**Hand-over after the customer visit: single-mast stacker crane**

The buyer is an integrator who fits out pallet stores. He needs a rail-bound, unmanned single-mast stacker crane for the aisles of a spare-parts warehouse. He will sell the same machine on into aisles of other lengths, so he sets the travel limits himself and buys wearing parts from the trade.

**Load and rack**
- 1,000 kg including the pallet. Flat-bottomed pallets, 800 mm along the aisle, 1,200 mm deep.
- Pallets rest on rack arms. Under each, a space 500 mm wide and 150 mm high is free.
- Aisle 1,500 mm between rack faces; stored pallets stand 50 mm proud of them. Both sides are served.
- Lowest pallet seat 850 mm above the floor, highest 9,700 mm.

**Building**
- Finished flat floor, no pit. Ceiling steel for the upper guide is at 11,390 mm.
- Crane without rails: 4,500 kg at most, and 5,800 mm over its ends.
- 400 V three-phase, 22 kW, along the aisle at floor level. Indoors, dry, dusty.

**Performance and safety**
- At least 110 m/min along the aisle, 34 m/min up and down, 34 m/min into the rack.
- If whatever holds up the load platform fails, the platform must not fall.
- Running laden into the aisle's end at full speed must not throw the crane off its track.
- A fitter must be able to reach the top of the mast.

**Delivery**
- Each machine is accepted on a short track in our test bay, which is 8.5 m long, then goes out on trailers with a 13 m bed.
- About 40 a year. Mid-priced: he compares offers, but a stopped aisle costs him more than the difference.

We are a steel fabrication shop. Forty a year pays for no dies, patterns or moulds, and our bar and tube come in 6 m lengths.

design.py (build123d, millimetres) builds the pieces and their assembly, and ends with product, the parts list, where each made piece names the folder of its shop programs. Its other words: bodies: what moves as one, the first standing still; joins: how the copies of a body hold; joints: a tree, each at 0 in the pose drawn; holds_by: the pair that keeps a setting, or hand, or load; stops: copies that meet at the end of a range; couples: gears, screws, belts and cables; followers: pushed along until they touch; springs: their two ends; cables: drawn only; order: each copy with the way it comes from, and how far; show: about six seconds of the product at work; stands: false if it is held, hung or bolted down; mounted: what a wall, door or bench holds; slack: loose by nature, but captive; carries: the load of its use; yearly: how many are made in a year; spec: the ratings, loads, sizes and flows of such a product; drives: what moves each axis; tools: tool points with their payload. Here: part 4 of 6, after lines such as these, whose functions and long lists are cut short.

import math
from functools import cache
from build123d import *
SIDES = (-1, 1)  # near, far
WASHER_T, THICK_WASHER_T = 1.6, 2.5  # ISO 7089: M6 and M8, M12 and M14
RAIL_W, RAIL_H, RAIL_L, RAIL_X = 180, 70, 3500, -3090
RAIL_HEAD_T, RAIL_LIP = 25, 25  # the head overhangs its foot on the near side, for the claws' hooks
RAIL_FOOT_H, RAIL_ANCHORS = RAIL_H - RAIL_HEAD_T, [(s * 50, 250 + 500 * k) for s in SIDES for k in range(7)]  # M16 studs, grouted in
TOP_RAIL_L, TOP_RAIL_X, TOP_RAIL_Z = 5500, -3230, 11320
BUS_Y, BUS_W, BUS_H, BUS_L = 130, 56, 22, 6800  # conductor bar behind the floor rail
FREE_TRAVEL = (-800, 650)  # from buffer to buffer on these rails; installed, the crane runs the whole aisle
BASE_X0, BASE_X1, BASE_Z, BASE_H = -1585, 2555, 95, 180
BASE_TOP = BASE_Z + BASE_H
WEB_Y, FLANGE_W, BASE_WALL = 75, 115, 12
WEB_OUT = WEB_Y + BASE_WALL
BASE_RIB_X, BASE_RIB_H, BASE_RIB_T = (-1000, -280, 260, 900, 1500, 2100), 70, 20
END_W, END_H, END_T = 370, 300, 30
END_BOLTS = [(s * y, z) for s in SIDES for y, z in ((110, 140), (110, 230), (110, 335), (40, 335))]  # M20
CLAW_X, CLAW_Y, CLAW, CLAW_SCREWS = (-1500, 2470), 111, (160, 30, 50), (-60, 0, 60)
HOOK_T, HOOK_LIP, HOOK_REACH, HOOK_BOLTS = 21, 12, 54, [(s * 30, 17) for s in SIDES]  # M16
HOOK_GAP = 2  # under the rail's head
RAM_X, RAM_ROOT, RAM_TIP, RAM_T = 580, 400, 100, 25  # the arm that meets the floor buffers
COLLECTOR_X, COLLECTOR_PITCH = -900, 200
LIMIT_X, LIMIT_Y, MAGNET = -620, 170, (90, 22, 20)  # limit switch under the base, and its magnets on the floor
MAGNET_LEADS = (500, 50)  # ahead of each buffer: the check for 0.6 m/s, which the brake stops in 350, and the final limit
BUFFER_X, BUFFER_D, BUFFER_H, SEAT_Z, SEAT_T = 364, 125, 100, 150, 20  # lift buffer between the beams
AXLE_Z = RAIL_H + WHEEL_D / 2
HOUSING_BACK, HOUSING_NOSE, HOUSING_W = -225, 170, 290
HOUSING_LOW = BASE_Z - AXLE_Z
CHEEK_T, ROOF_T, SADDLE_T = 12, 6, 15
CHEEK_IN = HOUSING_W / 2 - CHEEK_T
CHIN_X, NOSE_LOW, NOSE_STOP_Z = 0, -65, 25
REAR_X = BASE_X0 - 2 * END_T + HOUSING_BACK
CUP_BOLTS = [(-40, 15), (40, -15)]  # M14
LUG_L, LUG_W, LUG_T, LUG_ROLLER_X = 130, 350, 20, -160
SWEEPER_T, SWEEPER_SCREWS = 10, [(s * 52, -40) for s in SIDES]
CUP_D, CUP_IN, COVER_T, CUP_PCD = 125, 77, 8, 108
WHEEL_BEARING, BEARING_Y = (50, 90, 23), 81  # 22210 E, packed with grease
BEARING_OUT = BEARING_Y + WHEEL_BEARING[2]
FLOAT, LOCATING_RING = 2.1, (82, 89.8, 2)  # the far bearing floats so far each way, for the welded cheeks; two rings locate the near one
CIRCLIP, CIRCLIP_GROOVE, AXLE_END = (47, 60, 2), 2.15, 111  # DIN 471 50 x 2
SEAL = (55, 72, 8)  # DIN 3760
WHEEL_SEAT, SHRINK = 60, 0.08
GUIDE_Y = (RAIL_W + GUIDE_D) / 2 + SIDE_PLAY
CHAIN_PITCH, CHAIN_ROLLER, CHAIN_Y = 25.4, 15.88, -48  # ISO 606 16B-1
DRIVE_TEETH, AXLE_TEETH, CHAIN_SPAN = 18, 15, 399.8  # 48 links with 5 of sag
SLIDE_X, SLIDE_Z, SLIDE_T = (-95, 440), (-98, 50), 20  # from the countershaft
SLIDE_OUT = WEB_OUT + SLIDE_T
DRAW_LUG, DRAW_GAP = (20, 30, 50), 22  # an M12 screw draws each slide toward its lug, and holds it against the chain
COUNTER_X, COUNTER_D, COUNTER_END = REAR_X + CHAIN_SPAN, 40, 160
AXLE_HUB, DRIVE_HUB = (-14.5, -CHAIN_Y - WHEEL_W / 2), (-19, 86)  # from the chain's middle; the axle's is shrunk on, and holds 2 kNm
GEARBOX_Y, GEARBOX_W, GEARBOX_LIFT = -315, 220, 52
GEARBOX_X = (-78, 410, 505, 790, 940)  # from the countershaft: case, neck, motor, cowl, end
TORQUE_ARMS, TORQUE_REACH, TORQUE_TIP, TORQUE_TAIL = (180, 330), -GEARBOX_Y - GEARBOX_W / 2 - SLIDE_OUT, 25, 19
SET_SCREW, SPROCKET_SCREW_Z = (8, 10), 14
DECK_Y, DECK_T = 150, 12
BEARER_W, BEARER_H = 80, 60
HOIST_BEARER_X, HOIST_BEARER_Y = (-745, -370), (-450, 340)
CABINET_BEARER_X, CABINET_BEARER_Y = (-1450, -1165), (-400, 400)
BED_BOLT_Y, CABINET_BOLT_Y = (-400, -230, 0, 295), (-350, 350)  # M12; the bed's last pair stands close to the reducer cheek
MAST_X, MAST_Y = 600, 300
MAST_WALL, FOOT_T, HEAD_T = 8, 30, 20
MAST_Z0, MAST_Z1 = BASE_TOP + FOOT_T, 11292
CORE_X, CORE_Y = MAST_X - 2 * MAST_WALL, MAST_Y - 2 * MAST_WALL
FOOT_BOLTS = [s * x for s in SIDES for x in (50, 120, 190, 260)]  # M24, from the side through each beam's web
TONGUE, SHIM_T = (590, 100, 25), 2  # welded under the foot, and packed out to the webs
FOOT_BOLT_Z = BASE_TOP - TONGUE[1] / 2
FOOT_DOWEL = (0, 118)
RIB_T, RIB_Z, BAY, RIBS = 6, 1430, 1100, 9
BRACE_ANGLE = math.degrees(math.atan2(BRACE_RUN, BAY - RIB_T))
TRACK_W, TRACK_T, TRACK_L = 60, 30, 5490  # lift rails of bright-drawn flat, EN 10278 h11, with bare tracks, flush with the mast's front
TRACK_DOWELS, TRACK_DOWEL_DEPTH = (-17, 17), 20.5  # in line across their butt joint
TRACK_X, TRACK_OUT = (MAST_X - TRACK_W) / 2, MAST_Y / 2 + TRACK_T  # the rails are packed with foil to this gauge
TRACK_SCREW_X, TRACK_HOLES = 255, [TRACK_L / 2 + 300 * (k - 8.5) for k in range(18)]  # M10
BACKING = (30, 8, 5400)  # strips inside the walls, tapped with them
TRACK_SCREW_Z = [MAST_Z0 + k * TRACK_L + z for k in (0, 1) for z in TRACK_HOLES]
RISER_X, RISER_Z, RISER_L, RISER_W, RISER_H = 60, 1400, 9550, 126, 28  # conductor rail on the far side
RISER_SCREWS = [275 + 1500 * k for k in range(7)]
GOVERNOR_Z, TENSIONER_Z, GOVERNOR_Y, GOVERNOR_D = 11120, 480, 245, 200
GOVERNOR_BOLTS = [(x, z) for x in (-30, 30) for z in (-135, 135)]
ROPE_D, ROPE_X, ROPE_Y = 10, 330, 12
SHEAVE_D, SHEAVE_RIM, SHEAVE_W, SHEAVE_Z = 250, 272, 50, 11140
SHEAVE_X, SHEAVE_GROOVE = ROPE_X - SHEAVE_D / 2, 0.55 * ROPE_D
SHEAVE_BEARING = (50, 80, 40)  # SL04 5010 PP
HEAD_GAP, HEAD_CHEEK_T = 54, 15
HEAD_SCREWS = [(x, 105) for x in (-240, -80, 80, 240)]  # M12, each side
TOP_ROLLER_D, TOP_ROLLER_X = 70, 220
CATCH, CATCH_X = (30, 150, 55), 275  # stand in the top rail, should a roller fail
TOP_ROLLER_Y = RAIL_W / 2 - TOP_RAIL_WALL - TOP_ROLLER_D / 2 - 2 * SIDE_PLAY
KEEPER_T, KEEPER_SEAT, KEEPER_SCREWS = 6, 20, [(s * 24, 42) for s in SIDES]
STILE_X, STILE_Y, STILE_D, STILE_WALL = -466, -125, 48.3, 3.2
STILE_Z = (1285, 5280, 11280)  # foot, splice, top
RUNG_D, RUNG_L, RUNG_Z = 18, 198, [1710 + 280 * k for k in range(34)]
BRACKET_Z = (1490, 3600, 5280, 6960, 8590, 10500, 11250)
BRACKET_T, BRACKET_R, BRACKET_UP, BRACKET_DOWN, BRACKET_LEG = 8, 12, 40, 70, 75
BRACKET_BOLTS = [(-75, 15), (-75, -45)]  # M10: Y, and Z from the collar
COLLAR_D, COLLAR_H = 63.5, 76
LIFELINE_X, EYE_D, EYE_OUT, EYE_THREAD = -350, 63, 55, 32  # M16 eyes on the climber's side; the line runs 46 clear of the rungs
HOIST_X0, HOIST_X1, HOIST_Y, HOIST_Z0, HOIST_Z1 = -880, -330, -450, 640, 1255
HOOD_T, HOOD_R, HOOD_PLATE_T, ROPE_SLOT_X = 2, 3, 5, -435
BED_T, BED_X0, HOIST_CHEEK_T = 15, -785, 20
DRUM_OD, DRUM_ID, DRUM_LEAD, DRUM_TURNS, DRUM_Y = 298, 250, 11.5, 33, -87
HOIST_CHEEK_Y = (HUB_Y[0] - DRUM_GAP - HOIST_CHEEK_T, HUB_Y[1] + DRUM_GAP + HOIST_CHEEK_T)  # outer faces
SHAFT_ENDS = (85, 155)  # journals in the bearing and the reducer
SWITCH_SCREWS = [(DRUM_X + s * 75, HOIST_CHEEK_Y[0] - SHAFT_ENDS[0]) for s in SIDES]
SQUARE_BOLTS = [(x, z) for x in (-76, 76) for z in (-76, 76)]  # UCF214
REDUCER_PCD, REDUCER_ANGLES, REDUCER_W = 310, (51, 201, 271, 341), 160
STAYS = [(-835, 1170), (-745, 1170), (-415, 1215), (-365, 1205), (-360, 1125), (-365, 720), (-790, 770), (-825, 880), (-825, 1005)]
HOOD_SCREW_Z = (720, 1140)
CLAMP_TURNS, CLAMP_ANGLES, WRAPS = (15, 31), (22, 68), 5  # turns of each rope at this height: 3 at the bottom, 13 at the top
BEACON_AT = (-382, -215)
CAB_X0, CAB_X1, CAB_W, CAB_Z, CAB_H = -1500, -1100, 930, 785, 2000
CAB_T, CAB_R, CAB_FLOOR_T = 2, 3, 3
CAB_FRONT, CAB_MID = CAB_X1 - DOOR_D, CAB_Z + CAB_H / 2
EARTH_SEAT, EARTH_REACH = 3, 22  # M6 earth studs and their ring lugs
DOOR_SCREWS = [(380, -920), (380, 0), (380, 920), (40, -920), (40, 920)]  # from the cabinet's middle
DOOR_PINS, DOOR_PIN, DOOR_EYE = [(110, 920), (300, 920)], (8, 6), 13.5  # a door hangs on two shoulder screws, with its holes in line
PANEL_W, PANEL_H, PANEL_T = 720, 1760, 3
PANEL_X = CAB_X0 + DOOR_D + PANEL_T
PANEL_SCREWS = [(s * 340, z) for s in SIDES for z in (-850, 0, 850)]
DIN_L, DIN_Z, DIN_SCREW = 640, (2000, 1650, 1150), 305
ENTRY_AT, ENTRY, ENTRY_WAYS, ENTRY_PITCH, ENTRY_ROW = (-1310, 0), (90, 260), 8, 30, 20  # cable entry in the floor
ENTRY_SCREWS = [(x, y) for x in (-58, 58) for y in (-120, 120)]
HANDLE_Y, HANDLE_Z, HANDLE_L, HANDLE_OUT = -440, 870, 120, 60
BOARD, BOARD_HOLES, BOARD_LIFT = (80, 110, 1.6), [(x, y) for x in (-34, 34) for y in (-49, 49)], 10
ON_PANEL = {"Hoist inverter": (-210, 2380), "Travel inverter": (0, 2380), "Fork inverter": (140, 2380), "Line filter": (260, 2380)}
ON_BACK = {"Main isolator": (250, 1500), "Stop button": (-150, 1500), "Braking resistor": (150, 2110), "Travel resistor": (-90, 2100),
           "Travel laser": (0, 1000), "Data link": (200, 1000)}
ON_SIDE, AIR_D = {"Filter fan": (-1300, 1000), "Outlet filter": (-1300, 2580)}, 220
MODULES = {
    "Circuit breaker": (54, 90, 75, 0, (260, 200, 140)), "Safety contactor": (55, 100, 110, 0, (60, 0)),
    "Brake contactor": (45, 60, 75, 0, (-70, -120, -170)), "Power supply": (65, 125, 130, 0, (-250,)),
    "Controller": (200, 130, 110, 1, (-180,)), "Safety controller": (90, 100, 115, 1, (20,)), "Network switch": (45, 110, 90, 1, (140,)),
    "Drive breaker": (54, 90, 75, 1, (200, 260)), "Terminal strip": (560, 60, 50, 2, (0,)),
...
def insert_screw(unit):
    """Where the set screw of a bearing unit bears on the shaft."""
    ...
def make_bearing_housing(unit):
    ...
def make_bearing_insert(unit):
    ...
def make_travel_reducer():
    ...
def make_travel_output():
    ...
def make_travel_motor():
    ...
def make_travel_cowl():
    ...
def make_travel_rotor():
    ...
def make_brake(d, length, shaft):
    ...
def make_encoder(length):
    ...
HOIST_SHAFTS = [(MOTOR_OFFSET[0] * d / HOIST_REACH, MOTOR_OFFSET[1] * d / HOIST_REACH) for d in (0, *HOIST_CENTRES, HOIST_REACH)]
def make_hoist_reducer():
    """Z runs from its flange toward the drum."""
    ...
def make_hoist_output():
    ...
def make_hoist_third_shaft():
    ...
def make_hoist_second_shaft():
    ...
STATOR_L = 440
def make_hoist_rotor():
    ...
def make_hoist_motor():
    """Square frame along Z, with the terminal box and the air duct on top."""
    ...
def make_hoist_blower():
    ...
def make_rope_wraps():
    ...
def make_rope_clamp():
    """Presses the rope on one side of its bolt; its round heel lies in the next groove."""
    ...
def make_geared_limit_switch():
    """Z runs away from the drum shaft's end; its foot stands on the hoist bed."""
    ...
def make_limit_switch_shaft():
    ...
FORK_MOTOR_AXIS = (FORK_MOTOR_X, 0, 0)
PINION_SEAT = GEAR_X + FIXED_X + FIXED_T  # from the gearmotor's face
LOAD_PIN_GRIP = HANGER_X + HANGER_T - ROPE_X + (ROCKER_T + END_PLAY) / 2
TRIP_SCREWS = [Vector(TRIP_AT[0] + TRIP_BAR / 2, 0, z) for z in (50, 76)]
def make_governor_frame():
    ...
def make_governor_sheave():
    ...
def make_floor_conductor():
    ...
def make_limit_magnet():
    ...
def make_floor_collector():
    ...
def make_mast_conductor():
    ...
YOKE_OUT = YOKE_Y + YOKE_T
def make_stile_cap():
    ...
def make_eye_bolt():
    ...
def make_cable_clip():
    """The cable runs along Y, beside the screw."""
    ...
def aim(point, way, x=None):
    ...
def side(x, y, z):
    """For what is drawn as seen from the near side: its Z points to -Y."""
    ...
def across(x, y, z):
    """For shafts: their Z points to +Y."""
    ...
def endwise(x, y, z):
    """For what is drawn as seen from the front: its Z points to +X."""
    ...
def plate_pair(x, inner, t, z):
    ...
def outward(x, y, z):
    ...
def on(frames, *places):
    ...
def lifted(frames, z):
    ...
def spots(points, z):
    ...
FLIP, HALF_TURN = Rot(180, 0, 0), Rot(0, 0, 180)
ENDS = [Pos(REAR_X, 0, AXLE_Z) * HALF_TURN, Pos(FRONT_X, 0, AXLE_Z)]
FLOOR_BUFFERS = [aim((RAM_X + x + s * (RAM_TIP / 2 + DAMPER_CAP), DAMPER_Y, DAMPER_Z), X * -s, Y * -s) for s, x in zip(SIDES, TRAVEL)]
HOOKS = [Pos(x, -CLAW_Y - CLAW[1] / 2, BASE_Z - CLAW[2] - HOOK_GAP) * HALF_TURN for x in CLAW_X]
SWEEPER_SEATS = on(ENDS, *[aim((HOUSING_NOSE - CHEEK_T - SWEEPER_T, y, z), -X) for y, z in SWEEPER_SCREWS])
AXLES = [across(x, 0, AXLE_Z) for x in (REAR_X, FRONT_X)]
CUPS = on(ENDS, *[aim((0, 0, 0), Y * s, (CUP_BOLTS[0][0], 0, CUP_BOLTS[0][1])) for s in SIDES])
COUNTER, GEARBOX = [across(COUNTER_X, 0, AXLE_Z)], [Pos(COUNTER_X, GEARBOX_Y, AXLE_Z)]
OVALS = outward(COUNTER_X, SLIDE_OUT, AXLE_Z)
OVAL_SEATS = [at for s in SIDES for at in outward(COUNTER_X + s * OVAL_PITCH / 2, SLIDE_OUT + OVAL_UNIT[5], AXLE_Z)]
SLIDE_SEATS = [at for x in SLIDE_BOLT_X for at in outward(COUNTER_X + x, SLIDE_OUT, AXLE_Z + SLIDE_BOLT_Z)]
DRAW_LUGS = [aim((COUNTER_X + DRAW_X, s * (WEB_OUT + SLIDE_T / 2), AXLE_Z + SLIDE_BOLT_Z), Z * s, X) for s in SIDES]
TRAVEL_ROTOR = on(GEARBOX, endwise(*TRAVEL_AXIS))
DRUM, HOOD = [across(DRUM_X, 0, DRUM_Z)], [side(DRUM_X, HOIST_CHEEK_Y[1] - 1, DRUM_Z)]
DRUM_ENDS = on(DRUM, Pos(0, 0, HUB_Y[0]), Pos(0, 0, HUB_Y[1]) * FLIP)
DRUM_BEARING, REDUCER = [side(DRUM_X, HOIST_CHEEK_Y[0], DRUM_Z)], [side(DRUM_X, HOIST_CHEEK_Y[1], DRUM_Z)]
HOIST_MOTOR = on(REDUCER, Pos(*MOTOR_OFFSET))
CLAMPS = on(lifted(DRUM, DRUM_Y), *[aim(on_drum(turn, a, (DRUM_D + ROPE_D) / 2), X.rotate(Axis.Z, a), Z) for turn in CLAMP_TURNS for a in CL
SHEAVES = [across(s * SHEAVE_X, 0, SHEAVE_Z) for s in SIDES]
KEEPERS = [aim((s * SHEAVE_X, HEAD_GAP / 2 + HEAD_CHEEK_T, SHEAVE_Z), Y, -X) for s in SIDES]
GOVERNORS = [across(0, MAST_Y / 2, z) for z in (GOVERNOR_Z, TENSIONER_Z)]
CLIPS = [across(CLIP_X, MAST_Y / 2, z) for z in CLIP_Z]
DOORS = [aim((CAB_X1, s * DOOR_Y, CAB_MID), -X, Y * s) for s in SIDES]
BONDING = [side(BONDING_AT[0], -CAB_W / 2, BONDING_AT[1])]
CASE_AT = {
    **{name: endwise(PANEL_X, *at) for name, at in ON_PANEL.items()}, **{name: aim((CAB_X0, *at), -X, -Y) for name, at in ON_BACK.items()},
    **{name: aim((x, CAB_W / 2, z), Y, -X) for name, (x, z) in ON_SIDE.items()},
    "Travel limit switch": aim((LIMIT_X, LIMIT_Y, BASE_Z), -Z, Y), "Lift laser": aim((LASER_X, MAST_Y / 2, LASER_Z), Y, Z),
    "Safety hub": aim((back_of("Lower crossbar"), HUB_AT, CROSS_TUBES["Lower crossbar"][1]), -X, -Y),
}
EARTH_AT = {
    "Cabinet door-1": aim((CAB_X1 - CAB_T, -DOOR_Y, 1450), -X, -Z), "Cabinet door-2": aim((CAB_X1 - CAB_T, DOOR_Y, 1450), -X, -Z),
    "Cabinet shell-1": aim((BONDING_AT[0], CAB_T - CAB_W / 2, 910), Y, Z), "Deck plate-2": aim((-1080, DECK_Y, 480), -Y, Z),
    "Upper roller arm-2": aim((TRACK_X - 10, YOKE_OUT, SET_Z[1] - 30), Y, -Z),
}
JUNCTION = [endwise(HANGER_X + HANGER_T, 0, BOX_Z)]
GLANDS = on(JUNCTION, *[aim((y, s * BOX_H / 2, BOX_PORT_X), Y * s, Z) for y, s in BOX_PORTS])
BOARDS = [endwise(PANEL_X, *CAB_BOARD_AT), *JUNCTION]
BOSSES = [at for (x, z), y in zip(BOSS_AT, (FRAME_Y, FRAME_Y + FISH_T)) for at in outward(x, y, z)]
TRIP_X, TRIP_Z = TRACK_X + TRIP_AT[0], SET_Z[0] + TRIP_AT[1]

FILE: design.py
SAFETY_GEARS = [across(TRACK_X, -YOKE_Y, TRIP_Z), side(TRACK_X, YOKE_Y, TRIP_Z)]
TURNBUCKLES = [endwise(ROPE_X, s * ROCKER_ARM, LOAD_PIN_Z) for s in SIDES]
CLEVIS_PINS = [aim((ROPE_X - JAW_W / 2, s * ROCKER_ARM, LOAD_PIN_Z), -X, Y * s) for s in SIDES]
FORK = [Pos(FORK_X, 0, DECK_Z)]
FORK_HALVES = on(FORK, HALF_TURN, Pos())
FORK_DRIVE = on(FORK, Pos(-FIXED_X - FIXED_T, 0, PINION_Z))
FORK_ROTOR = on(FORK_DRIVE, across(*FORK_MOTOR_AXIS))
PINION = on(FORK, aim((GEAR_X, 0, PINION_Z), X, Z))
IDLER_PHASE = 180 + TRAIN_ANGLE + (TRAIN_ANGLE - 90) * PINION_TEETH / IDLER_TEETH + 180 / IDLER_TEETH
IDLERS = on(FORK, *[endwise(GEAR_X, s * IDLER_Y, IDLER_Z) * Rot(0, 0, s * IDLER_PHASE) for s in SIDES])
PULLEYS = on(FORK_HALVES, endwise(LANE_X, -PULLEY_Y, PULLEY_Z))
CHAIN_GRIPS = on(FORK_HALVES, Pos(LANE_X, GRIP_Y, FORK_H - TOP_T - GRIP[2]))
CENTRE_SENSORS = lifted(on(FORK, Pos(FLAGS[0]) * Rot(0, 0, 90), Pos(FLAGS[1])), -HEXAGON[10][1] - SENSOR_GAP - CENTRE_SENSOR[2])
PADS = on(FORK_HALVES, *[aim((FIXED_X + FIXED_T, y, FORK_ROLLER_Z), X) for y in PAD_Y]) + on(FORK_HALVES, *[aim((TOP_BAR_X, y, FORK_ROLLER_Z), -X) for y in PAD_Y])

ROLLER_AT = {
    "Floor roller": on(ENDS, *[aim((LUG_ROLLER_X, s * GUIDE_Y, HOUSING_LOW - LUG_T), -Z) for s in SIDES]),
    "Top roller": [aim((a * TOP_ROLLER_X, b * TOP_ROLLER_Y, MAST_Z1 + HEAD_T), Z) for a in SIDES for b in SIDES],
    "Main roller": [aim((TRACK_X + x, s * YOKE_Y, z), Y * -s) for pair, z in zip(SET_X, SET_Z) for x in pair for s in SIDES],
    "Side roller": [aim((BLOCK_X, s * SIDE_ROLLER_Y, z), -X) for z in SIDE_ROLLER_Z for s in SIDES],
    "Fork roller": on(FORK_HALVES, *[aim((FIXED_X + FIXED_T, y, FORK_ROLLER_Z), X) for y in FORK_ROLLER_Y])
    + on(FORK_HALVES, *[aim((TOP_BAR_X, y, FORK_ROLLER_Z), -X) for y in FORK_ROLLER_Y]),
}
MAIN_SEATS = on(ROLLER_AT["Main roller"], Pos(0, 0, -YOKE_T) * FLIP)
BEARING_AT = {
    "Wheel bearing": lifted(CUPS, BEARING_Y), "Sheave bearing": lifted(SHEAVES, -SHEAVE_BEARING[2] / 2),
    "Idler bearing": on(IDLERS, Pos(), Pos(0, 0, GEAR_W - IDLER_BEARING[2])), "Pulley bearing": lifted(PULLEYS, -PULLEY_BEARING[2] / 2),
}

AT = {
    # Aisle
    "Floor rail": [endwise(RAIL_X + k * RAIL_L, 0, RAIL_H - RAIL_HEAD_T / 2) for k in (0, 1)],
    "Rail foot": [endwise(RAIL_X + k * RAIL_L, RAIL_LIP / 2, RAIL_FOOT_H / 2) for k in (0, 1)],
    "Top rail": [aim((TOP_RAIL_X, 0, TOP_RAIL_Z + RAIL_H), X, -Y)],
    "Floor buffer": FLOOR_BUFFERS, "Buffer rod": FLOOR_BUFFERS,
    "Floor conductor": [Pos(RAIL_X + RAIL_L, BUS_Y, 0)],
    "Limit magnet": [Pos(LIMIT_X + x - s * lead, LIMIT_Y, 0) for s, x in zip(SIDES, FREE_TRAVEL) for lead in MAGNET_LEADS],
    # Base
    "Near base beam": [aim((0, -WEB_Y, BASE_Z + BASE_H / 2), X, Z)],
    "Far base beam": [aim((0, WEB_Y, BASE_Z + BASE_H / 2), X, -Z)],
    "Base rib": [side(x, WEB_Y, BASE_Z + BASE_RIB_H / 2) for x in BASE_RIB_X],
    "Buffer seat": [Pos(BUFFER_X, 0, SEAT_Z)],
    "Lift buffer": [Pos(BUFFER_X, 0, SEAT_Z + SEAT_T)],
    "Base end plate": [endwise(x, 0, BASE_Z) for x in (BASE_X0 - END_T, BASE_X1)],
    "Deck plate": plate_pair(0, DECK_Y, DECK_T, 0),
    "Hoist bearer": [across(x, 0, HOIST_Z0 - BEARER_H / 2) for x in HOIST_BEARER_X],
    "Cabinet bearer": [across(x, 0, CAB_Z - BEARER_H / 2) for x in CABINET_BEARER_X],
    "Rail claw": [Pos(x, s * CLAW_Y, BASE_Z - CLAW[2]) for x in CLAW_X for s in SIDES],
    "Claw screw": [aim((x + dx, s * CLAW_Y, BASE_Z - CLAW[2] + 13), -Z) for x in CLAW_X for s in SIDES for dx in CLAW_SCREWS],
    "Claw hook": HOOKS, "Hook bolt": on(HOOKS, *[across(x, HOOK_T, z + HOOK_GAP) for x, z in HOOK_BOLTS]),
    "Buffer ram": [Pos(RAM_X, 0, BASE_Z + BASE_WALL)],
    "Floor collector": [Pos(COLLECTOR_X, BUS_Y, 0)],
    "Collector screw": [aim((COLLECTOR_X + s * COLLECTOR_PITCH / 2, BUS_Y, BASE_Z - 5), -Z) for s in SIDES],
    # Wheel housings
    "Housing flange": on(ENDS, endwise(HOUSING_BACK - END_T, 0, HOUSING_LOW)),
    "Housing bolt": on(ENDS, *[aim((HOUSING_BACK - 2 * END_T, y, z - AXLE_Z), -X, Z) for y, z in END_BOLTS]),
    "Housing cheek": on(ENDS, *plate_pair(0, CHEEK_IN, CHEEK_T, 0)),
    "Housing roof": on(ENDS, side(0, 0, 0)),
    "Housing nose": on(ENDS, endwise(HOUSING_NOSE - CHEEK_T, 0, 0)),
    "Saddle": on(ENDS, *plate_pair(0, CHEEK_IN - SADDLE_T, SADDLE_T, 0)),
    "Roller plate": lifted(ENDS, HOUSING_LOW - LUG_T),
    "Nose stop": on(ENDS, endwise(HOUSING_NOSE, 0, NOSE_STOP_Z)),
    "Rail sweeper": on(ENDS, endwise(HOUSING_NOSE - CHEEK_T - SWEEPER_T, 0, 0)),
    "Sweeper washer": SWEEPER_SEATS, "Sweeper screw": lifted(SWEEPER_SEATS, WASHER_T),
    "Wheel": AXLES, "Axle": AXLES, "Bearing cup": CUPS, "Seal cover": CUPS,
    "Lip seal": lifted(CUPS, CUP_IN - COVER_T),
    "Locating ring": on(CUPS[1:3], Pos(0, 0, BEARING_Y - LOCATING_RING[2]), Pos(0, 0, BEARING_OUT)), "Circlip": lifted(CUPS, BEARING_OUT),
    "Cover screw": on(CUPS, *spots(circle_of(CUP_PCD, 4, 45), CHEEK_IN - 7)),
    "Cup washer": on(ENDS, *[at for x, z in CUP_BOLTS for at in outward(x, HOUSING_W / 2, z)]),
    "Cup bolt": on(ENDS, *[at for x, z in CUP_BOLTS for at in outward(x, HOUSING_W / 2 + THICK_WASHER_T, z)]),
    # Travel drive
    "Axle sprocket": lifted(AXLES[:1], CHAIN_Y),
    "Countershaft": COUNTER, "Sprocket key": lifted(COUNTER, *KEY_SEATS["Sprocket key"][2]), "Drive sprocket": lifted(COUNTER, CHAIN_Y),
    "Sprocket screw": on(COUNTER, aim((0, -COUNTER_D / 2 - SET_SCREW[1], CHAIN_Y + SPROCKET_SCREW_Z), -Y)),
    "Insert screw": [at * aim(insert_screw(unit) + X * SET_SCREW[1], X) for units, unit in ((OVALS, OVAL_UNIT), (DRUM_BEARING, SQUARE_UNIT)) for at in units],
    "Roller chain": [side(REAR_X, CHAIN_Y, AXLE_Z)],
    "Oval housing": OVALS, "Oval insert": OVALS,
    "Oval washer": OVAL_SEATS, "Oval bolt": lifted(OVAL_SEATS, THICK_WASHER_T),
    "Torque pin": [side(COUNTER_X + x, -SLIDE_OUT, AXLE_Z) for x in TORQUE_ARMS],
    "Slide plate": plate_pair(COUNTER_X, WEB_OUT, SLIDE_T, AXLE_Z), "Slide washer": SLIDE_SEATS, "Slide bolt": lifted(SLIDE_SEATS, THICK_WASHER_T),
    "Draw lug": DRAW_LUGS, "Draw screw": on(DRAW_LUGS, endwise(DRAW_LUG[0], 0, 0)),
    "Gearbox key": lifted(COUNTER, GEARBOX_Y), "Travel output": lifted(COUNTER, GEARBOX_Y),
    "Travel reducer": GEARBOX, "Travel motor": GEARBOX, "Travel cowl": GEARBOX, "Travel rotor": TRAVEL_ROTOR,
    "Travel brake": lifted(TRAVEL_ROTOR, GEARBOX_X[3]), "Travel encoder": lifted(TRAVEL_ROTOR, GEARBOX_X[4] - 50),
    "Shaft end washer": on(GEARBOX, side(0, -GEARBOX_W / 2, 0)), "Shaft end screw": on(GEARBOX, side(0, -GEARBOX_W / 2 - 4, 0)),
    # Mast
    "Mast near wall": [side(0, -CORE_Y / 2, 0)], "Mast far wall": [side(0, MAST_Y / 2, 0)],
    "Mast front wall": [endwise(CORE_X / 2, 0, 0)], "Mast rear wall": [endwise(-MAST_X / 2, 0, 0)],
    "Mast rib": [Pos(0, 0, RIB_Z + k * BAY) for k in range(RIBS)],
    "Mast brace": [Pos(0, 0, RIB_Z + RIB_T / 2 + (k + 0.5) * BAY) * Rot(0, 0, 180 * k) * Rot(0, BRACE_ANGLE, 0) for k in range(RIBS - 1)],
    "Mast foot": [Pos(0, 0, BASE_TOP)],
    "Foot tongue": plate_pair(0, WEB_Y - SHIM_T - TONGUE[2], TONGUE[2], FOOT_BOLT_Z), "Foot shim": plate_pair(0, WEB_Y - SHIM_T, SHIM_T, FOOT_BOLT_Z),
    "Foot bolt": [at for x in FOOT_BOLTS for at in outward(x, WEB_OUT, FOOT_BOLT_Z)],
    "Foot dowel": [aim((FOOT_DOWEL[0], s * FOOT_DOWEL[1], BASE_TOP + 26), -Z) for s in SIDES],
    "Mast ledge": on([Pos(0, 0, MAST_Z1 - HEAD_T)], HALF_TURN, Pos()),
    "Lift rail": [aim((TRACK_X, s * (TRACK_OUT - TRACK_T / 2), MAST_Z0 + (k + (s < 0)) * TRACK_L), Z * s, X) for k in (0, 1) for s in SIDES],
    "Rail dowel": [Pos(TRACK_X + x, s * (TRACK_OUT - TRACK_T / 2), MAST_Z0 + TRACK_L - TRACK_DOWEL_DEPTH) for s in SIDES for x in TRACK_DOWELS],
    "Rail backing": [Pos(TRACK_SCREW_X, s * (CORE_Y - BACKING[1]) / 2, MAST_Z0 + (k + 0.5) * TRACK_L) for s in SIDES for k in (0, 1)],
    "Rail screw": [at for z in TRACK_SCREW_Z for at in outward(TRACK_SCREW_X, TRACK_OUT, z)],
    "Top stop": [Pos(TRACK_X - MAIN_X, (MAST_Y + TOP_STOP[1]) / 2, TOP_STOP_Z)],
    "Stop bolt": [across(TRACK_X - MAIN_X + x, MAST_Y / 2 + TOP_STOP[1], TOP_STOP_Z + z) for x, z in TOP_STOP_BOLTS],
    "Mast conductor": [Pos(RISER_X, MAST_Y / 2, RISER_Z)],
    "Riser screw": [across(RISER_X, MAST_Y / 2 + 4, RISER_Z + z) for z in RISER_SCREWS],
    "Cable clip": CLIPS, "Clip screw": lifted(CLIPS, 1.5),
    "Governor": GOVERNORS[:1], "Governor sheave": GOVERNORS[:1], "Tensioner": GOVERNORS[1:], "Tensioner sheave": GOVERNORS[1:],
    "Governor bolt": on(GOVERNORS, *spots(GOVERNOR_BOLTS, 10)),
    # Head
    "Head plate": [Pos(0, 0, MAST_Z1)], "Head catch": [Pos(s * CATCH_X, 0, MAST_Z1 + HEAD_T) for s in SIDES],
    "Head screw": [Pos(x, s * y, MAST_Z1 + HEAD_T) for x, y in HEAD_SCREWS for s in SIDES],
    "Head cheek": plate_pair(0, HEAD_GAP / 2, HEAD_CHEEK_T, SHEAVE_Z),
    "Sheave": SHEAVES, "Sheave pin": SHEAVES, "Rope guard": on([HALF_TURN, Pos()], side(SHEAVE_X, 0, SHEAVE_Z)),
    "Sheave spacer": lifted(on(SHEAVES, FLIP, Pos()), SHEAVE_BEARING[2] / 2),
    "Keeper plate": KEEPERS, "Keeper screw": on(KEEPERS, *spots(KEEPER_SCREWS, KEEPER_T)),
    # Ladder
    "Lower stile": [Pos(STILE_X, STILE_Y, STILE_Z[0])], "Upper stile": [Pos(STILE_X, STILE_Y, STILE_Z[1])],
    "Stile cap": [Pos(STILE_X, STILE_Y, STILE_Z[2])],
    "Rung": [endwise(-CORE_X / 2 - RUNG_L + 2, STILE_Y, z) for z in RUNG_Z],
    "Ladder collar": [Pos(STILE_X, STILE_Y, z - COLLAR_H / 2) for z in BRACKET_Z],
    "Ladder bracket": [across(-MAST_X / 2, STILE_Y - BRACKET_T / 2, z) for z in BRACKET_Z],
    "Bracket bolt": [aim((-MAST_X / 2 - BRACKET_T, y, level + z), -X) for level in BRACKET_Z for y, z in BRACKET_BOLTS],
    "Lifeline eye": [side(LIFELINE_X, STILE_Y - BRACKET_T / 2, z) for z in (BRACKET_Z[0], BRACKET_Z[-1])],
    "Lifeline nut": [across(LIFELINE_X, STILE_Y + BRACKET_T / 2, z) for z in (BRACKET_Z[0], BRACKET_Z[-1])],
    # Hoist
    "Hoist bed": [Pos(0, 0, HOIST_Z0)],
    "Bed bolt": [Pos(x, y, HOIST_Z0 + BED_T) for x in HOIST_BEARER_X for y in BED_BOLT_Y],
    "Bearing cheek": lifted(DRUM_BEARING, -HOIST_CHEEK_T), "Reducer cheek": REDUCER,
    "Drum": lifted(DRUM, DRUM_Y), "Drum flange": DRUM_ENDS, "Drum hub": DRUM_ENDS, "Drum shaft": DRUM,
    "Drum spacer": on(DRUM_ENDS, FLIP),
    "Hub key": on(DRUM, *[Pos(0, 0, y) for y in KEY_SEATS["Hub key"][2]]), "Reducer key": lifted(DRUM, *KEY_SEATS["Reducer key"][2]),
    "Rope wraps": on(DRUM, *[Pos(0, 0, DRUM_Y + (turn - 1 - WRAPS) * DRUM_LEAD) for turn in CLAMP_TURNS]),
    "Rope clamp": CLAMPS, "Clamp bolt": lifted(CLAMPS, 10),
    "Drum bearing housing": DRUM_BEARING, "Drum bearing insert": DRUM_BEARING,
    "Bearing bolt": on(DRUM_BEARING, *spots(SQUARE_BOLTS, SQUARE_UNIT[5])),
    "Geared limit switch": lifted(DRUM_BEARING, SHAFT_ENDS[0]), "Limit switch shaft": lifted(DRUM_BEARING, SHAFT_ENDS[0]),
    "Switch screw": spots(SWITCH_SCREWS, HOIST_Z0 + BED_T + 4),
    "Hoist reducer": REDUCER, "Hoist output": lifted(DRUM, HOIST_CHEEK_Y[1]),
    "Hoist third shaft": on(REDUCER, Pos(*HOIST_SHAFTS[1]) * FLIP), "Hoist second shaft": on(REDUCER, Pos(*HOIST_SHAFTS[2]) * FLIP),
    "Reducer bolt": on(REDUCER, *[Pos(*polar(REDUCER_PCD / 2, a), -18) * FLIP for a in REDUCER_ANGLES]),
    "Hoist motor": HOIST_MOTOR, "Hoist rotor": HOIST_MOTOR, "Hoist blower": HOIST_MOTOR,
    "Hoist brake": lifted(HOIST_MOTOR, STATOR_L), "Hoist encoder": lifted(HOIST_MOTOR, STATOR_L + 95),
    "Hood stay": [side(x, HOIST_CHEEK_Y[0], z) for x, z in STAYS],
    "Stay screw": [across(x, HOIST_CHEEK_Y[0] + HOIST_CHEEK_T, z) for x, z in STAYS],
    "Hood plate": lifted(HOOD, HOOD_L), "Hood front": HOOD, "Hood arch": HOOD, "Hood back": HOOD,
    "Hood bolt": [side(x, HOIST_Y, z) for x, z in STAYS],
    "Hood screw": [endwise(HOIST_X1, y - s * HOIST_CHEEK_T / 2, z) for s, y in zip(SIDES, HOIST_CHEEK_Y) for z in HOOD_SCREW_Z],
    "Beacon": [Pos(*BEACON_AT, HOIST_Z1)], "Beacon nut": [Pos(*BEACON_AT, HOIST_Z1 - HOOD_T) * FLIP],
    # Cabinet
    "Cabinet shell": [Pos(CAB_X0, 0, CAB_Z)], "Cabinet floor": [Pos(CAB_X0, 0, CAB_Z)], "Cabinet roof": [Pos(CAB_X0, 0, CAB_Z + CAB_H) * FLIP],
    "Cabinet bolt": [Pos(x, y, CAB_Z + CAB_FLOOR_T) for x in CABINET_BEARER_X for y in CABINET_BOLT_Y],
    "Cabinet door": DOORS, "Door screw": on(DOORS, *[Pos(y - DOOR_Y, z) * FLIP for y, z in DOOR_SCREWS]),
    "Standoff": [endwise(CAB_X0, y, CAB_MID + z) for y, z in PANEL_SCREWS]
    + [endwise(CAB_FRONT - CAB_T, s * y, CAB_MID + z) for y, z in DOOR_SCREWS + DOOR_PINS for s in SIDES],
    "Door pin": [endwise(CAB_X1 - CAB_T, s * y, CAB_MID + z) for y, z in DOOR_PINS for s in SIDES], "Door grip": DOORS,
    "Bonding screw": BONDING,
    "Mounting plate": [endwise(PANEL_X - PANEL_T, 0, CAB_MID)], "Plate screw": [endwise(PANEL_X, y, CAB_MID + z) for y, z in PANEL_SCREWS],
    **{name: [at] for name, at in CASE_AT.items()},
    "Inverter screw": [CASE_AT[name] * at for name in ON_PANEL for at in spots(ears(name), 3)],
    "Case screw": [CASE_AT[name] * at for name in CASE_AT if name not in ON_PANEL for at in spots(ears(name), 3)],
    "Clinch nut": [CASE_AT[name] * at * FLIP for name in (*ON_BACK, *ON_SIDE) for at in spots(ears(name), -CAB_T)] + on(BONDING, Pos(0, 0, -CAB_T) * FLIP),
    "Plate nut": [aim((PANEL_X - PANEL_T, *at), -X) for at in PLATE_NUTS], "Entry nut": on([Pos(*ENTRY_AT, CAB_Z)], *spots(ENTRY_SCREWS, CAB_FLOOR_T)),
    "Door gasket": DOORS, "Door strip": [Pos(CAB_X1, 0, CAB_MID)],
    "Earth stud": list(EARTH_AT.values()), "Earth lug": lifted(EARTH_AT.values(), EARTH_SEAT), "Earth nut": lifted(EARTH_AT.values(), EARTH_SEAT + 1),
    "Plate grommet": [endwise(PANEL_X, *at) for at in ON_BACK.values()],
    "Top-hat rail": [endwise(PANEL_X, 0, z) for z in DIN_Z],
    "Top-hat screw": [endwise(PANEL_X + 1, s * DIN_SCREW, z) for z in DIN_Z for s in SIDES],
    **{name: [endwise(PANEL_X, y, DIN_Z[row]) for y in places] for name, (*_, row, places) in MODULES.items()},
    "Cable entry": [Pos(*ENTRY_AT, CAB_Z) * FLIP], "Entry screw": on([Pos(*ENTRY_AT, CAB_Z) * FLIP], *spots(ENTRY_SCREWS, 8)),
    "Grab handle": [aim((CAB_X0, HANDLE_Y, HANDLE_Z), -X, Z)],
    "Handle screw": [endwise(CAB_X0 + CAB_T, HANDLE_Y, HANDLE_Z + s * HANDLE_L / 2) for s in SIDES],
    "Sensor board": lifted(BOARDS, BOARD_LIFT), "Board spacer": on(BOARDS, *spots(BOARD_HOLES, 0)),
    "Board screw": on(BOARDS, *spots(BOARD_HOLES, BOARD_LIFT + BOARD[2])),
    # Carriage
    "Near upright": [Pos(FRAME_X, UPRIGHT_W / 2 - FRAME_Y, DECK_Z)], "Far upright": [Pos(FRAME_X, FRAME_Y - UPRIGHT_W / 2, DECK_Z)],
    "Near cantilever": [endwise(0, -ARM_Y, ARM_Z + ARM_H / 2)], "Far cantilever": [endwise(0, ARM_Y, ARM_Z + ARM_H / 2)],
    "Cantilever cap": [endwise(x, s * ARM_Y, ARM_Z + ARM_H / 2) for s in SIDES for x in (FRAME_X0, ARM_X1 - PLUG_T)],
    **{name: [side(x, 0, z)] for name, (x, z, *_) in CROSS_TUBES.items()},
    "Tie cap": plate_pair(CROSS_TUBES["End tie"][0], FRAME_Y - PLUG_T, PLUG_T, CROSS_TUBES["End tie"][1]),
    "Frame cap": [Pos(0, 0, FRAME_TOP - CAP_T)], "Fish plate": plate_pair(0, FRAME_Y, FISH_T, 0),
    "Fish pad": [at for x, z in FISH_PAD_AT for at in plate_pair(x, FRAME_Y + FISH_T, FISH_T, z)],
    "Root gusset": plate_pair(FRAME_X1, GUSSET_Y, GUSSET_T, DECK_Z), "Cap lug": [Pos(CAP_LUG_AT[0], s * CAP_LUG_AT[1], FRAME_TOP) for s in SIDES],
    "Tie tab": [endwise(ARM_X1 - 2 * TIE_TAB_T, s * TIE_TAB_Y, DECK_Z - TIE_TAB[1]) for s in SIDES],
    "Transport boss": BOSSES, "Transport washer": lifted(BOSSES, BOSS_L), "Transport bolt": lifted(BOSSES, BOSS_L + 3),
    "Guard stay": plate_pair(0, POST_Y - GUARD_STAY_T / 2, GUARD_STAY_T, 0),
    "Guard post": [Pos(POST_X, s * POST_Y, POST_Z) for s in SIDES],
    "End guard": [aim((GUARD_X, 0, GUARD_Z + GUARD_H / 2), -X, -Y)],
    "Guard bolt": [endwise(GUARD_X, s * POST_Y, GUARD_BOLT_Z) for s in SIDES],
    "Guard screw": [endwise(GUARD_X, s * POST_Y, GUARD_Z + GUARD_H - 50) for s in SIDES],
    "Lower roller arm": plate_pair(TRACK_X, YOKE_Y, YOKE_T, SET_Z[0]), "Upper roller arm": plate_pair(TRACK_X, YOKE_Y, YOKE_T, SET_Z[1]),
    **{name: [aim((BLOCK_X + BLOCK_T * (s != up), s * SIDE_ROLLER_Y, z), X * s * up, Y * s) for s in SIDES]
       for name, z, up in zip(("Side roller strut", "Side roller block"), SIDE_ROLLER_Z, (1, -1))},
    **{f"{name} {part}": places for name, places in ROLLER_AT.items() for part in ("stud", "ring")},
    **{f"{name} {part}": places for name, places in BEARING_AT.items() for part in ("inner", "outer")},
    "Roller washer": MAIN_SEATS, "Roller nut": lifted(MAIN_SEATS, MAIN_WASHER_T),
    "Side roller nut": on(ROLLER_AT["Side roller"], Pos(0, 0, -BLOCK_T) * FLIP), "Floor roller nut": on(ROLLER_AT["Floor roller"], Pos(0, 0, -LUG_T) * FLIP),
    "Near safety gear": SAFETY_GEARS[:1], "Far safety gear": SAFETY_GEARS[1:], "Near safety cam": SAFETY_GEARS[:1], "Far safety cam": SAFETY_GEARS[1:],
    "Spring post": [across(TRACK_X + SPRING_POST[0], YOKE_OUT, SET_Z[0] + SPRING_POST[1]), side(TRIP_X - SPRING_ARM, GOVERNOR_Y - TRIP_LEVER_T / 2, TRIP_Z)],
    "Trip spring": [Pos(TRIP_X - SPRING_ARM, YOKE_OUT + SPRING_SEAT, TRIP_Z + SPRING_HOOK - SPRING_L)],
    "Trip screw": on(SAFETY_GEARS, *[aim(tip + X * SET_SCREW[1], X) for tip in TRIP_SCREWS]),
    "Safety gear bolt": [at for x, z in GEAR_BOLTS for at in outward(TRACK_X + x, YOKE_OUT, SET_Z[0] + z)],
    "Trip shaft": [across(TRIP_X, 0, TRIP_Z)], "Trip stub": [across(TRIP_X, 0, TRIP_Z)], "Trip lever": [side(TRIP_X, GOVERNOR_Y + TRIP_LEVER_T / 2, TRIP_Z)],
    "Governor link": [side(GOVERNOR_D / 2, GOVERNOR_Y, TRIP_Z)], "Link bolt": [side(GOVERNOR_D / 2, GOVERNOR_Y - TRIP_LEVER_T / 2, TRIP_Z)],
    "Mast collector": [Pos(TRACK_X, 0, SET_Z[1])], "Reflector": [Pos(TRACK_X, 0, SET_Z[0])],
    "Arm screw": [across(TRACK_X + x, YOKE_OUT + 5, level + z) for level, holes in zip(SET_Z, (REFLECTOR_SCREWS, PICKUP_SCREWS)) for x, z in holes],

    "Hanger": [endwise(HANGER_X, 0, 0)], "Striker plate": [Pos(HANGER_X + HANGER_T / 2, 0, STRIKER_Z)],
    "Hanger web": plate_pair((HANGER_X + HANGER_T + back_of("Lower crossbar")) / 2, HANGER_WEB_Y, HANGER_WEB_T, CROSS_TUBES["Lower crossbar"][1]),
    "Equaliser": [endwise(ROPE_X - ROCKER_T / 2, 0, LOAD_PIN_Z)],
    "Load pin": [aim((HANGER_X + HANGER_T - LOAD_PIN_GRIP, 0, LOAD_PIN_Z), -X)],
    "Load pin spacer": [aim((HANGER_X, 0, LOAD_PIN_Z), -X)], "Load pin nut": [endwise(HANGER_X + HANGER_T, 0, LOAD_PIN_Z)],
    "Rocker dowel": [aim((HANGER_X + HANGER_T - 2, 0, LOAD_PIN_Z - ROCKER_TAIL), -X)],
    "Turnbuckle": TURNBUCKLES, "Wedge socket": on(TURNBUCKLES, Pos(0, TURNBUCKLE_L)), "Socket nut": on(TURNBUCKLES, across(0, TURNBUCKLE_L, 0)),
    "Clevis pin": CLEVIS_PINS, "Pin circlip": lifted(CLEVIS_PINS, -JAW_W - PIN_CLIP[2]),
    "Tilt sensor": [endwise(HANGER_X + HANGER_T, 0, LOAD_PIN_Z - TILT_R)],
    "Junction housing": JUNCTION, "Junction washer": on(JUNCTION, *spots(BOX_EARS, BOX_WALL)),
    "Junction screw": on(JUNCTION, *spots(BOX_EARS, BOX_WALL + WASHER_T)),
    "Load sensor": on(JUNCTION, Pos(0, BOX_ROWS[-1][3], BOX_ROWS[-1][0])),
    "Load sensor nut": on(JUNCTION, Pos(0, BOX_ROWS[-1][3], BOX_ROWS[-1][0] - BOX_WALL) * FLIP),
    "Photo sensor": outward(RACK_SENSOR_AT[0], FRAME_Y, RACK_SENSOR_AT[1]) + [endwise(FRAME_X1, s * (FRAME_Y - UPRIGHT_W / 2), HEIGHT_SENSOR_Z) for s in SIDES],
    "Cable gland": GLANDS, "Gland nut": on(GLANDS, Pos(0, 0, -BOX_WALL) * FLIP),
    "Cable bushing": [side(x, FRAME_Y - ARM_W, BEAM_BUSHING_Z) for x in BEAM_BUSHING_X] + [aim((back_of("Lower crossbar"), 0, CROSS_TUBES["Lower crossbar"][1]), -X)],
    # Fork
    "Fork drive cheek": on(FORK, endwise(-FIXED_X - FIXED_T, 0, 0)), "Fork plain cheek": on(FORK, endwise(FIXED_X, 0, 0)),
    "Fork foot": on(FORK_HALVES, Pos(0, ARM_Y)), "Fork bolt": on(on(FORK_HALVES, Pos(0, ARM_Y)), *spots(FORK_FOOT_BOLTS, FORK_FOOT_T)),
    "Chain lug": on(FORK_HALVES, Pos(LANE_X, LUG_Y + LUG[1] / 2, FORK_FOOT_T)),
    "Chain anchor": on(FORK_HALVES, side(LANE_X, ANCHOR_Y, LOWER_RUN_Z)),
    "Anchor nut": on(FORK_HALVES, side(LANE_X, LUG_Y, LOWER_RUN_Z)) + on(FORK_HALVES, across(LANE_X, LUG_Y + LUG[1], LOWER_RUN_Z)),
    "Centre sensor": CENTRE_SENSORS, "Sensor bracket": CENTRE_SENSORS, "Flag screw": on(FORK, *[Pos(at) * FLIP for at in FLAGS]),
    "Guide pad": PADS, "Pad washer": lifted(PADS, PAD_SEAT), "Pad screw": lifted(PADS, PAD_SEAT + WASHER_T),
    "Fork reducer": FORK_DRIVE, "Fork motor": FORK_DRIVE, "Fork rotor": FORK_ROTOR, "Fork output": lifted(PINION, -PINION_SEAT),
    "Fork brake": lifted(FORK_ROTOR, FORK_MOTOR_Y[1]), "Fork encoder": on(FORK_DRIVE, aim((-FORK_CASE_L, 0, 0), -X)),
    "Fork motor screw": on(FORK, *[endwise(-FIXED_X, y, PINION_Z + z) for y, z in FORK_MOTOR_SCREWS]),
    "Pinion": PINION, "Pinion key": lifted(PINION, PINION_W / 2), "Pinion washer": lifted(PINION, PINION_W), "Pinion screw": lifted(PINION, PINION_W + 3),
    "Idler shim": lifted(IDLERS, IDLER_BEARING[2]),
    "Idler gear": IDLERS, "Idler pin": lifted(IDLERS, -GEAR_X - FIXED_X), "Idler spacer": lifted(IDLERS, -GEAR_X - FIXED_X),
    "Middle rail": on(FORK_HALVES, Pos(I_X, 0, FORK_ROLLER_Z)), "Middle plate": lifted(FORK, MIDDLE_Z),
    "Rack": on(FORK, aim((GEAR_X + GEAR_W / 2, 0, MIDDLE_Z - RACK_BACK), -Z, Y)),
    "Middle screw": on(FORK, *spots(MIDDLE_SCREWS, MIDDLE_Z + MIDDLE_T)),
    "Stage block": on(FORK, *spots(DOGS, MIDDLE_Z)), "Block screw": on(FORK, *spots(DOG_SCREWS, MIDDLE_Z + MIDDLE_T)),
    "Chain pulley": PULLEYS, "Pulley pin": lifted(BEARING_AT["Pulley bearing"], -PULLEY_GAP), "Pulley spacer": lifted(BEARING_AT["Pulley bearing"], -PULLEY_GAP),
    "Fork top plate": lifted(FORK, FORK_H - TOP_T), "Fork top bar": on(FORK_HALVES, Pos(TOP_BAR_X, 0)), "Top screw": on(FORK, *spots(TOP_SCREWS, FORK_H)),
    "Chain grip": CHAIN_GRIPS, "Chain pin": on(CHAIN_GRIPS, aim(GRIP_PIN, X)),
    "Grip screw": on(on(FORK_HALVES, Pos(LANE_X, GRIP_Y)), *spots(GRIP_SCREWS, FORK_H)),
}

if __name__ == "__main__":
    assembly = Compound(children=[
        *[at * make_floor_rail() for at in AT["Floor rail"]],  # Floor rail
        *[at * make_rail_foot() for at in AT["Rail foot"]],  # Rail foot
        *[at * make_top_rail() for at in AT["Top rail"]],  # Top rail
        *[at * make_floor_buffer() for at in AT["Floor buffer"]],  # Floor buffer
        *[at * make_buffer_rod() for at in AT["Buffer rod"]],  # Buffer rod
        *[at * make_floor_conductor() for at in AT["Floor conductor"]],  # Floor conductor
        *[at * make_limit_magnet() for at in AT["Limit magnet"]],  # Limit magnet
        *[at * make_near_base_beam() for at in AT["Near base beam"]],  # Near base beam
        *[at * make_far_base_beam() for at in AT["Far base beam"]],  # Far base beam
        *[at * make_base_rib() for at in AT["Base rib"]],  # Base rib
        *[at * make_buffer_seat() for at in AT["Buffer seat"]],  # Buffer seat
        *[at * make_buffer(BUFFER_D, BUFFER_H, 0, 12) for at in AT["Lift buffer"]],  # Lift buffer
        *[at * make_base_end_plate() for at in AT["Base end plate"]],  # Base end plate
        *[at * make_deck_plate() for at in AT["Deck plate"]],  # Deck plate
        *[at * make_hoist_bearer() for at in AT["Hoist bearer"]],  # Hoist bearer
        *[at * make_cabinet_bearer() for at in AT["Cabinet bearer"]],  # Cabinet bearer
        *[at * make_rail_claw() for at in AT["Rail claw"]],  # Rail claw
        *[at * make_fastener("Claw screw") for at in AT["Claw screw"]],  # Claw screw
        *[at * make_claw_hook() for at in AT["Claw hook"]],  # Claw hook
        *[at * make_fastener("Hook bolt") for at in AT["Hook bolt"]],  # Hook bolt
        *[at * make_buffer_ram() for at in AT["Buffer ram"]],  # Buffer ram
        *[at * make_floor_collector() for at in AT["Floor collector"]],  # Floor collector
        *[at * make_fastener("Collector screw") for at in AT["Collector screw"]],  # Collector screw
        *[at * make_housing_flange() for at in AT["Housing flange"]],  # Housing flange
        *[at * make_fastener("Housing bolt") for at in AT["Housing bolt"]],  # Housing bolt
        *[at * make_housing_cheek() for at in AT["Housing cheek"]],  # Housing cheek
        *[at * make_housing_roof() for at in AT["Housing roof"]],  # Housing roof
        *[at * make_housing_nose() for at in AT["Housing nose"]],  # Housing nose
        *[at * make_saddle() for at in AT["Saddle"]],  # Saddle
        *[at * make_roller_plate() for at in AT["Roller plate"]],  # Roller plate
        *[at * make_buffer(80, 70, 30, 12) for at in AT["Nose stop"]],  # Nose stop
        *[at * make_rail_sweeper() for at in AT["Rail sweeper"]],  # Rail sweeper
        *[at * make_fastener("Sweeper washer") for at in AT["Sweeper washer"]],  # Sweeper washer
        *[at * make_fastener("Sweeper screw") for at in AT["Sweeper screw"]],  # Sweeper screw
        *[at * make_wheel() for at in AT["Wheel"]],  # Wheel
        *[at * make_axle() for at in AT["Axle"]],  # Axle
        *[at * make_bearing_cup() for at in AT["Bearing cup"]],  # Bearing cup
        *[at * make_seal_cover() for at in AT["Seal cover"]],  # Seal cover
        *[at * make_washer(*SEAL) for at in AT["Lip seal"]],  # Lip seal
        *[at * make_washer(*LOCATING_RING) for at in AT["Locating ring"]],  # Locating ring
        *[at * make_circlip(*CIRCLIP) for at in AT["Circlip"]],  # Circlip
        *[at * make_fastener("Cover screw") for at in AT["Cover screw"]],  # Cover screw
        *[at * make_fastener("Cup washer") for at in AT["Cup washer"]],  # Cup washer
        *[at * make_fastener("Cup bolt") for at in AT["Cup bolt"]],  # Cup bolt
        *[at * make_sprocket(AXLE_TEETH, WHEEL_SEAT, AXLE_HUB, keyed=False) for at in AT["Axle sprocket"]],  # Axle sprocket
        *[at * make_countershaft() for at in AT["Countershaft"]],  # Countershaft
        *[at * make_key("Sprocket key") for at in AT["Sprocket key"]],  # Sprocket key
        *[at * make_sprocket(DRIVE_TEETH, COUNTER_D, DRIVE_HUB) for at in AT["Drive sprocket"]],  # Drive sprocket
        *[at * make_fastener("Sprocket screw") for at in AT["Sprocket screw"]],  # Sprocket screw
        *[at * make_fastener("Insert screw") for at in AT["Insert screw"]],  # Insert screw
        *[at * make_roller_chain() for at in AT["Roller chain"]],  # Roller chain
        *[at * make_bearing_housing(OVAL_UNIT) for at in AT["Oval housing"]],  # Oval housing
        *[at * make_bearing_insert(OVAL_UNIT) for at in AT["Oval insert"]],  # Oval insert
        *[at * make_fastener("Oval washer") for at in AT["Oval washer"]],  # Oval washer
        *[at * make_fastener("Oval bolt") for at in AT["Oval bolt"]],  # Oval bolt
        *[at * make_torque_pin() for at in AT["Torque pin"]],  # Torque pin
        *[at * make_slide_plate() for at in AT["Slide plate"]],  # Slide plate
        *[at * make_fastener("Slide washer") for at in AT["Slide washer"]],  # Slide washer
        *[at * make_fastener("Slide bolt") for at in AT["Slide bolt"]],  # Slide bolt
        *[at * make_draw_lug() for at in AT["Draw lug"]],  # Draw lug
        *[at * make_fastener("Draw screw") for at in AT["Draw screw"]],  # Draw screw
        *[at * make_key("Gearbox key") for at in AT["Gearbox key"]],  # Gearbox key
        *[at * make_travel_output() for at in AT["Travel output"]],  # Travel output
        *[at * make_travel_reducer() for at in AT["Travel reducer"]],  # Travel reducer
        *[at * make_travel_motor() for at in AT["Travel motor"]],  # Travel motor
        *[at * make_travel_cowl() for at in AT["Travel cowl"]],  # Travel cowl
        *[at * make_travel_rotor() for at in AT["Travel rotor"]],  # Travel rotor
        *[at * make_brake(165, 62, 28) for at in AT["Travel brake"]],  # Travel brake
        *[at * make_encoder(45) for at in AT["Travel encoder"]],  # Travel encoder
        *[at * make_washer(13, 52, 4) for at in AT["Shaft end washer"]],  # Shaft end washer
        *[at * make_fastener("Shaft end screw") for at in AT["Shaft end screw"]],  # Shaft end screw
        *[at * make_mast_near_wall() for at in AT["Mast near wall"]],  # Mast near wall
        *[at * make_mast_far_wall() for at in AT["Mast far wall"]],  # Mast far wall
        *[at * make_mast_front_wall() for at in AT["Mast front wall"]],  # Mast front wall
        *[at * make_mast_rear_wall() for at in AT["Mast rear wall"]],  # Mast rear wall
        *[at * make_mast_rib() for at in AT["Mast rib"]],  # Mast rib
        *[at * make_mast_brace() for at in AT["Mast brace"]],  # Mast brace
        *[at * make_mast_foot() for at in AT["Mast foot"]],  # Mast foot
        *[at * make_foot_tongue() for at in AT["Foot tongue"]],  # Foot tongue
        *[at * make_foot_shim() for at in AT["Foot shim"]],  # Foot shim
        *[at * make_fastener("Foot bolt") for at in AT["Foot bolt"]],  # Foot bolt
        *[at * make_fastener("Foot dowel") for at in AT["Foot dowel"]],  # Foot dowel
        *[at * make_mast_ledge() for at in AT["Mast ledge"]],  # Mast ledge
        *[at * make_lift_rail() for at in AT["Lift rail"]],  # Lift rail
        *[at * make_fastener("Rail dowel") for at in AT["Rail dowel"]],  # Rail dowel
        *[at * make_rail_backing() for at in AT["Rail backing"]],  # Rail backing
        *[at * make_fastener("Rail screw") for at in AT["Rail screw"]],  # Rail screw
        *[at * make_top_stop() for at in AT["Top stop"]],  # Top stop
        *[at * make_fastener("Stop bolt") for at in AT["Stop bolt"]],  # Stop bolt
        *[at * make_mast_conductor() for at in AT["Mast conductor"]],  # Mast conductor
        *[at * make_fastener("Riser screw") for at in AT["Riser screw"]],  # Riser screw
        *[at * make_cable_clip() for at in AT["Cable clip"]],  # Cable clip
        *[at * make_fastener("Clip screw") for at in AT["Clip screw"]],  # Clip screw
        *[at * make_governor_frame() for at in AT["Governor"]],  # Governor
        *[at * make_governor_sheave() for at in AT["Governor sheave"]],  # Governor sheave
        *[at * make_governor_frame() for at in AT["Tensioner"]],  # Tensioner
        *[at * make_governor_sheave() for at in AT["Tensioner sheave"]],  # Tensioner sheave
        *[at * make_fastener("Governor bolt") for at in AT["Governor bolt"]],  # Governor bolt
        *[at * make_head_plate() for at in AT["Head plate"]],  # Head plate
        *[at * make_head_catch() for at in AT["Head catch"]],  # Head catch
        *[at * make_fastener("Head screw") for at in AT["Head screw"]],  # Head screw
        *[at * make_head_cheek() for at in AT["Head cheek"]],  # Head cheek
        *[at * make_sheave() for at in AT["Sheave"]],  # Sheave
        *[at * make_rope_guard() for at in AT["Rope guard"]],  # Rope guard
        *[at * make_sheave_pin() for at in AT["Sheave pin"]],  # Sheave pin
        *[at * make_sheave_spacer() for at in AT["Sheave spacer"]],  # Sheave spacer
        *[at * make_keeper_plate() for at in AT["Keeper plate"]],  # Keeper plate
        *[at * make_fastener("Keeper screw") for at in AT["Keeper screw"]],  # Keeper screw
        *[at * make_lower_stile() for at in AT["Lower stile"]],  # Lower stile
        *[at * make_upper_stile() for at in AT["Upper stile"]],  # Upper stile
        *[at * make_stile_cap() for at in AT["Stile cap"]],  # Stile cap
        *[at * make_rung() for at in AT["Rung"]],  # Rung
        *[at * make_ladder_collar() for at in AT["Ladder collar"]],  # Ladder collar
        *[at * make_ladder_bracket() for at in AT["Ladder bracket"]],  # Ladder bracket
        *[at * make_fastener("Bracket bolt") for at in AT["Bracket bolt"]],  # Bracket bolt
        *[at * make_eye_bolt() for at in AT["Lifeline eye"]],  # Lifeline eye
        *[at * make_fastener("Lifeline nut") for at in AT["Lifeline nut"]],  # Lifeline nut
        *[at * make_hoist_bed() for at in AT["Hoist bed"]],  # Hoist bed
        *[at * make_fastener("Bed bolt") for at in AT["Bed bolt"]],  # Bed bolt
        *[at * make_bearing_cheek() for at in AT["Bearing cheek"]],  # Bearing cheek
        *[at * make_reducer_cheek() for at in AT["Reducer cheek"]],  # Reducer cheek
        *[at * make_drum() for at in AT["Drum"]],  # Drum
        *[at * make_drum_flange() for at in AT["Drum flange"]],  # Drum flange
        *[at * make_drum_hub() for at in AT["Drum hub"]],  # Drum hub
        *[at * make_drum_shaft() for at in AT["Drum shaft"]],  # Drum shaft
        *[at * make_drum_spacer() for at in AT["Drum spacer"]],  # Drum spacer
        *[at * make_key("Hub key") for at in AT["Hub key"]],  # Hub key
        *[at * make_key("Reducer key") for at in AT["Reducer key"]],  # Reducer key
        *[at * make_rope_wraps() for at in AT["Rope wraps"]],  # Rope wraps
        *[at * make_rope_clamp() for at in AT["Rope clamp"]],  # Rope clamp
        *[at * make_fastener("Clamp bolt") for at in AT["Clamp bolt"]],  # Clamp bolt
        *[at * make_bearing_housing(SQUARE_UNIT) for at in AT["Drum bearing housing"]],  # Drum bearing housing
        *[at * make_bearing_insert(SQUARE_UNIT) for at in AT["Drum bearing insert"]],  # Drum bearing insert
        *[at * make_fastener("Bearing bolt") for at in AT["Bearing bolt"]],  # Bearing bolt
        *[at * make_geared_limit_switch() for at in AT["Geared limit switch"]],  # Geared limit switch
        *[at * make_limit_switch_shaft() for at in AT["Limit switch shaft"]],  # Limit switch shaft
        *[at * make_fastener("Switch screw") for at in AT["Switch screw"]],  # Switch screw
        *[at * make_hoist_reducer() for at in AT["Hoist reducer"]],  # Hoist reducer
        *[at * make_hoist_output() for at in AT["Hoist output"]],  # Hoist output
        *[at * make_hoist_third_shaft() for at in AT["Hoist third shaft"]],  # Hoist third shaft
        *[at * make_hoist_second_shaft() for at in AT["Hoist second shaft"]],  # Hoist second shaft
        *[at * make_fastener("Reducer bolt") for at in AT["Reducer bolt"]],  # Reducer bolt
        *[at * make_hoist_motor() for at in AT["Hoist motor"]],  # Hoist motor
        *[at * make_hoist_rotor() for at in AT["Hoist rotor"]],  # Hoist rotor
        *[at * make_hoist_blower() for at in AT["Hoist blower"]],  # Hoist blower
        *[at * make_brake(170, 95, 40) for at in AT["Hoist brake"]],  # Hoist brake
        *[at * make_encoder(45) for at in AT["Hoist encoder"]],  # Hoist encoder
        *[at * make_hood_stay() for at in AT["Hood stay"]],  # Hood stay
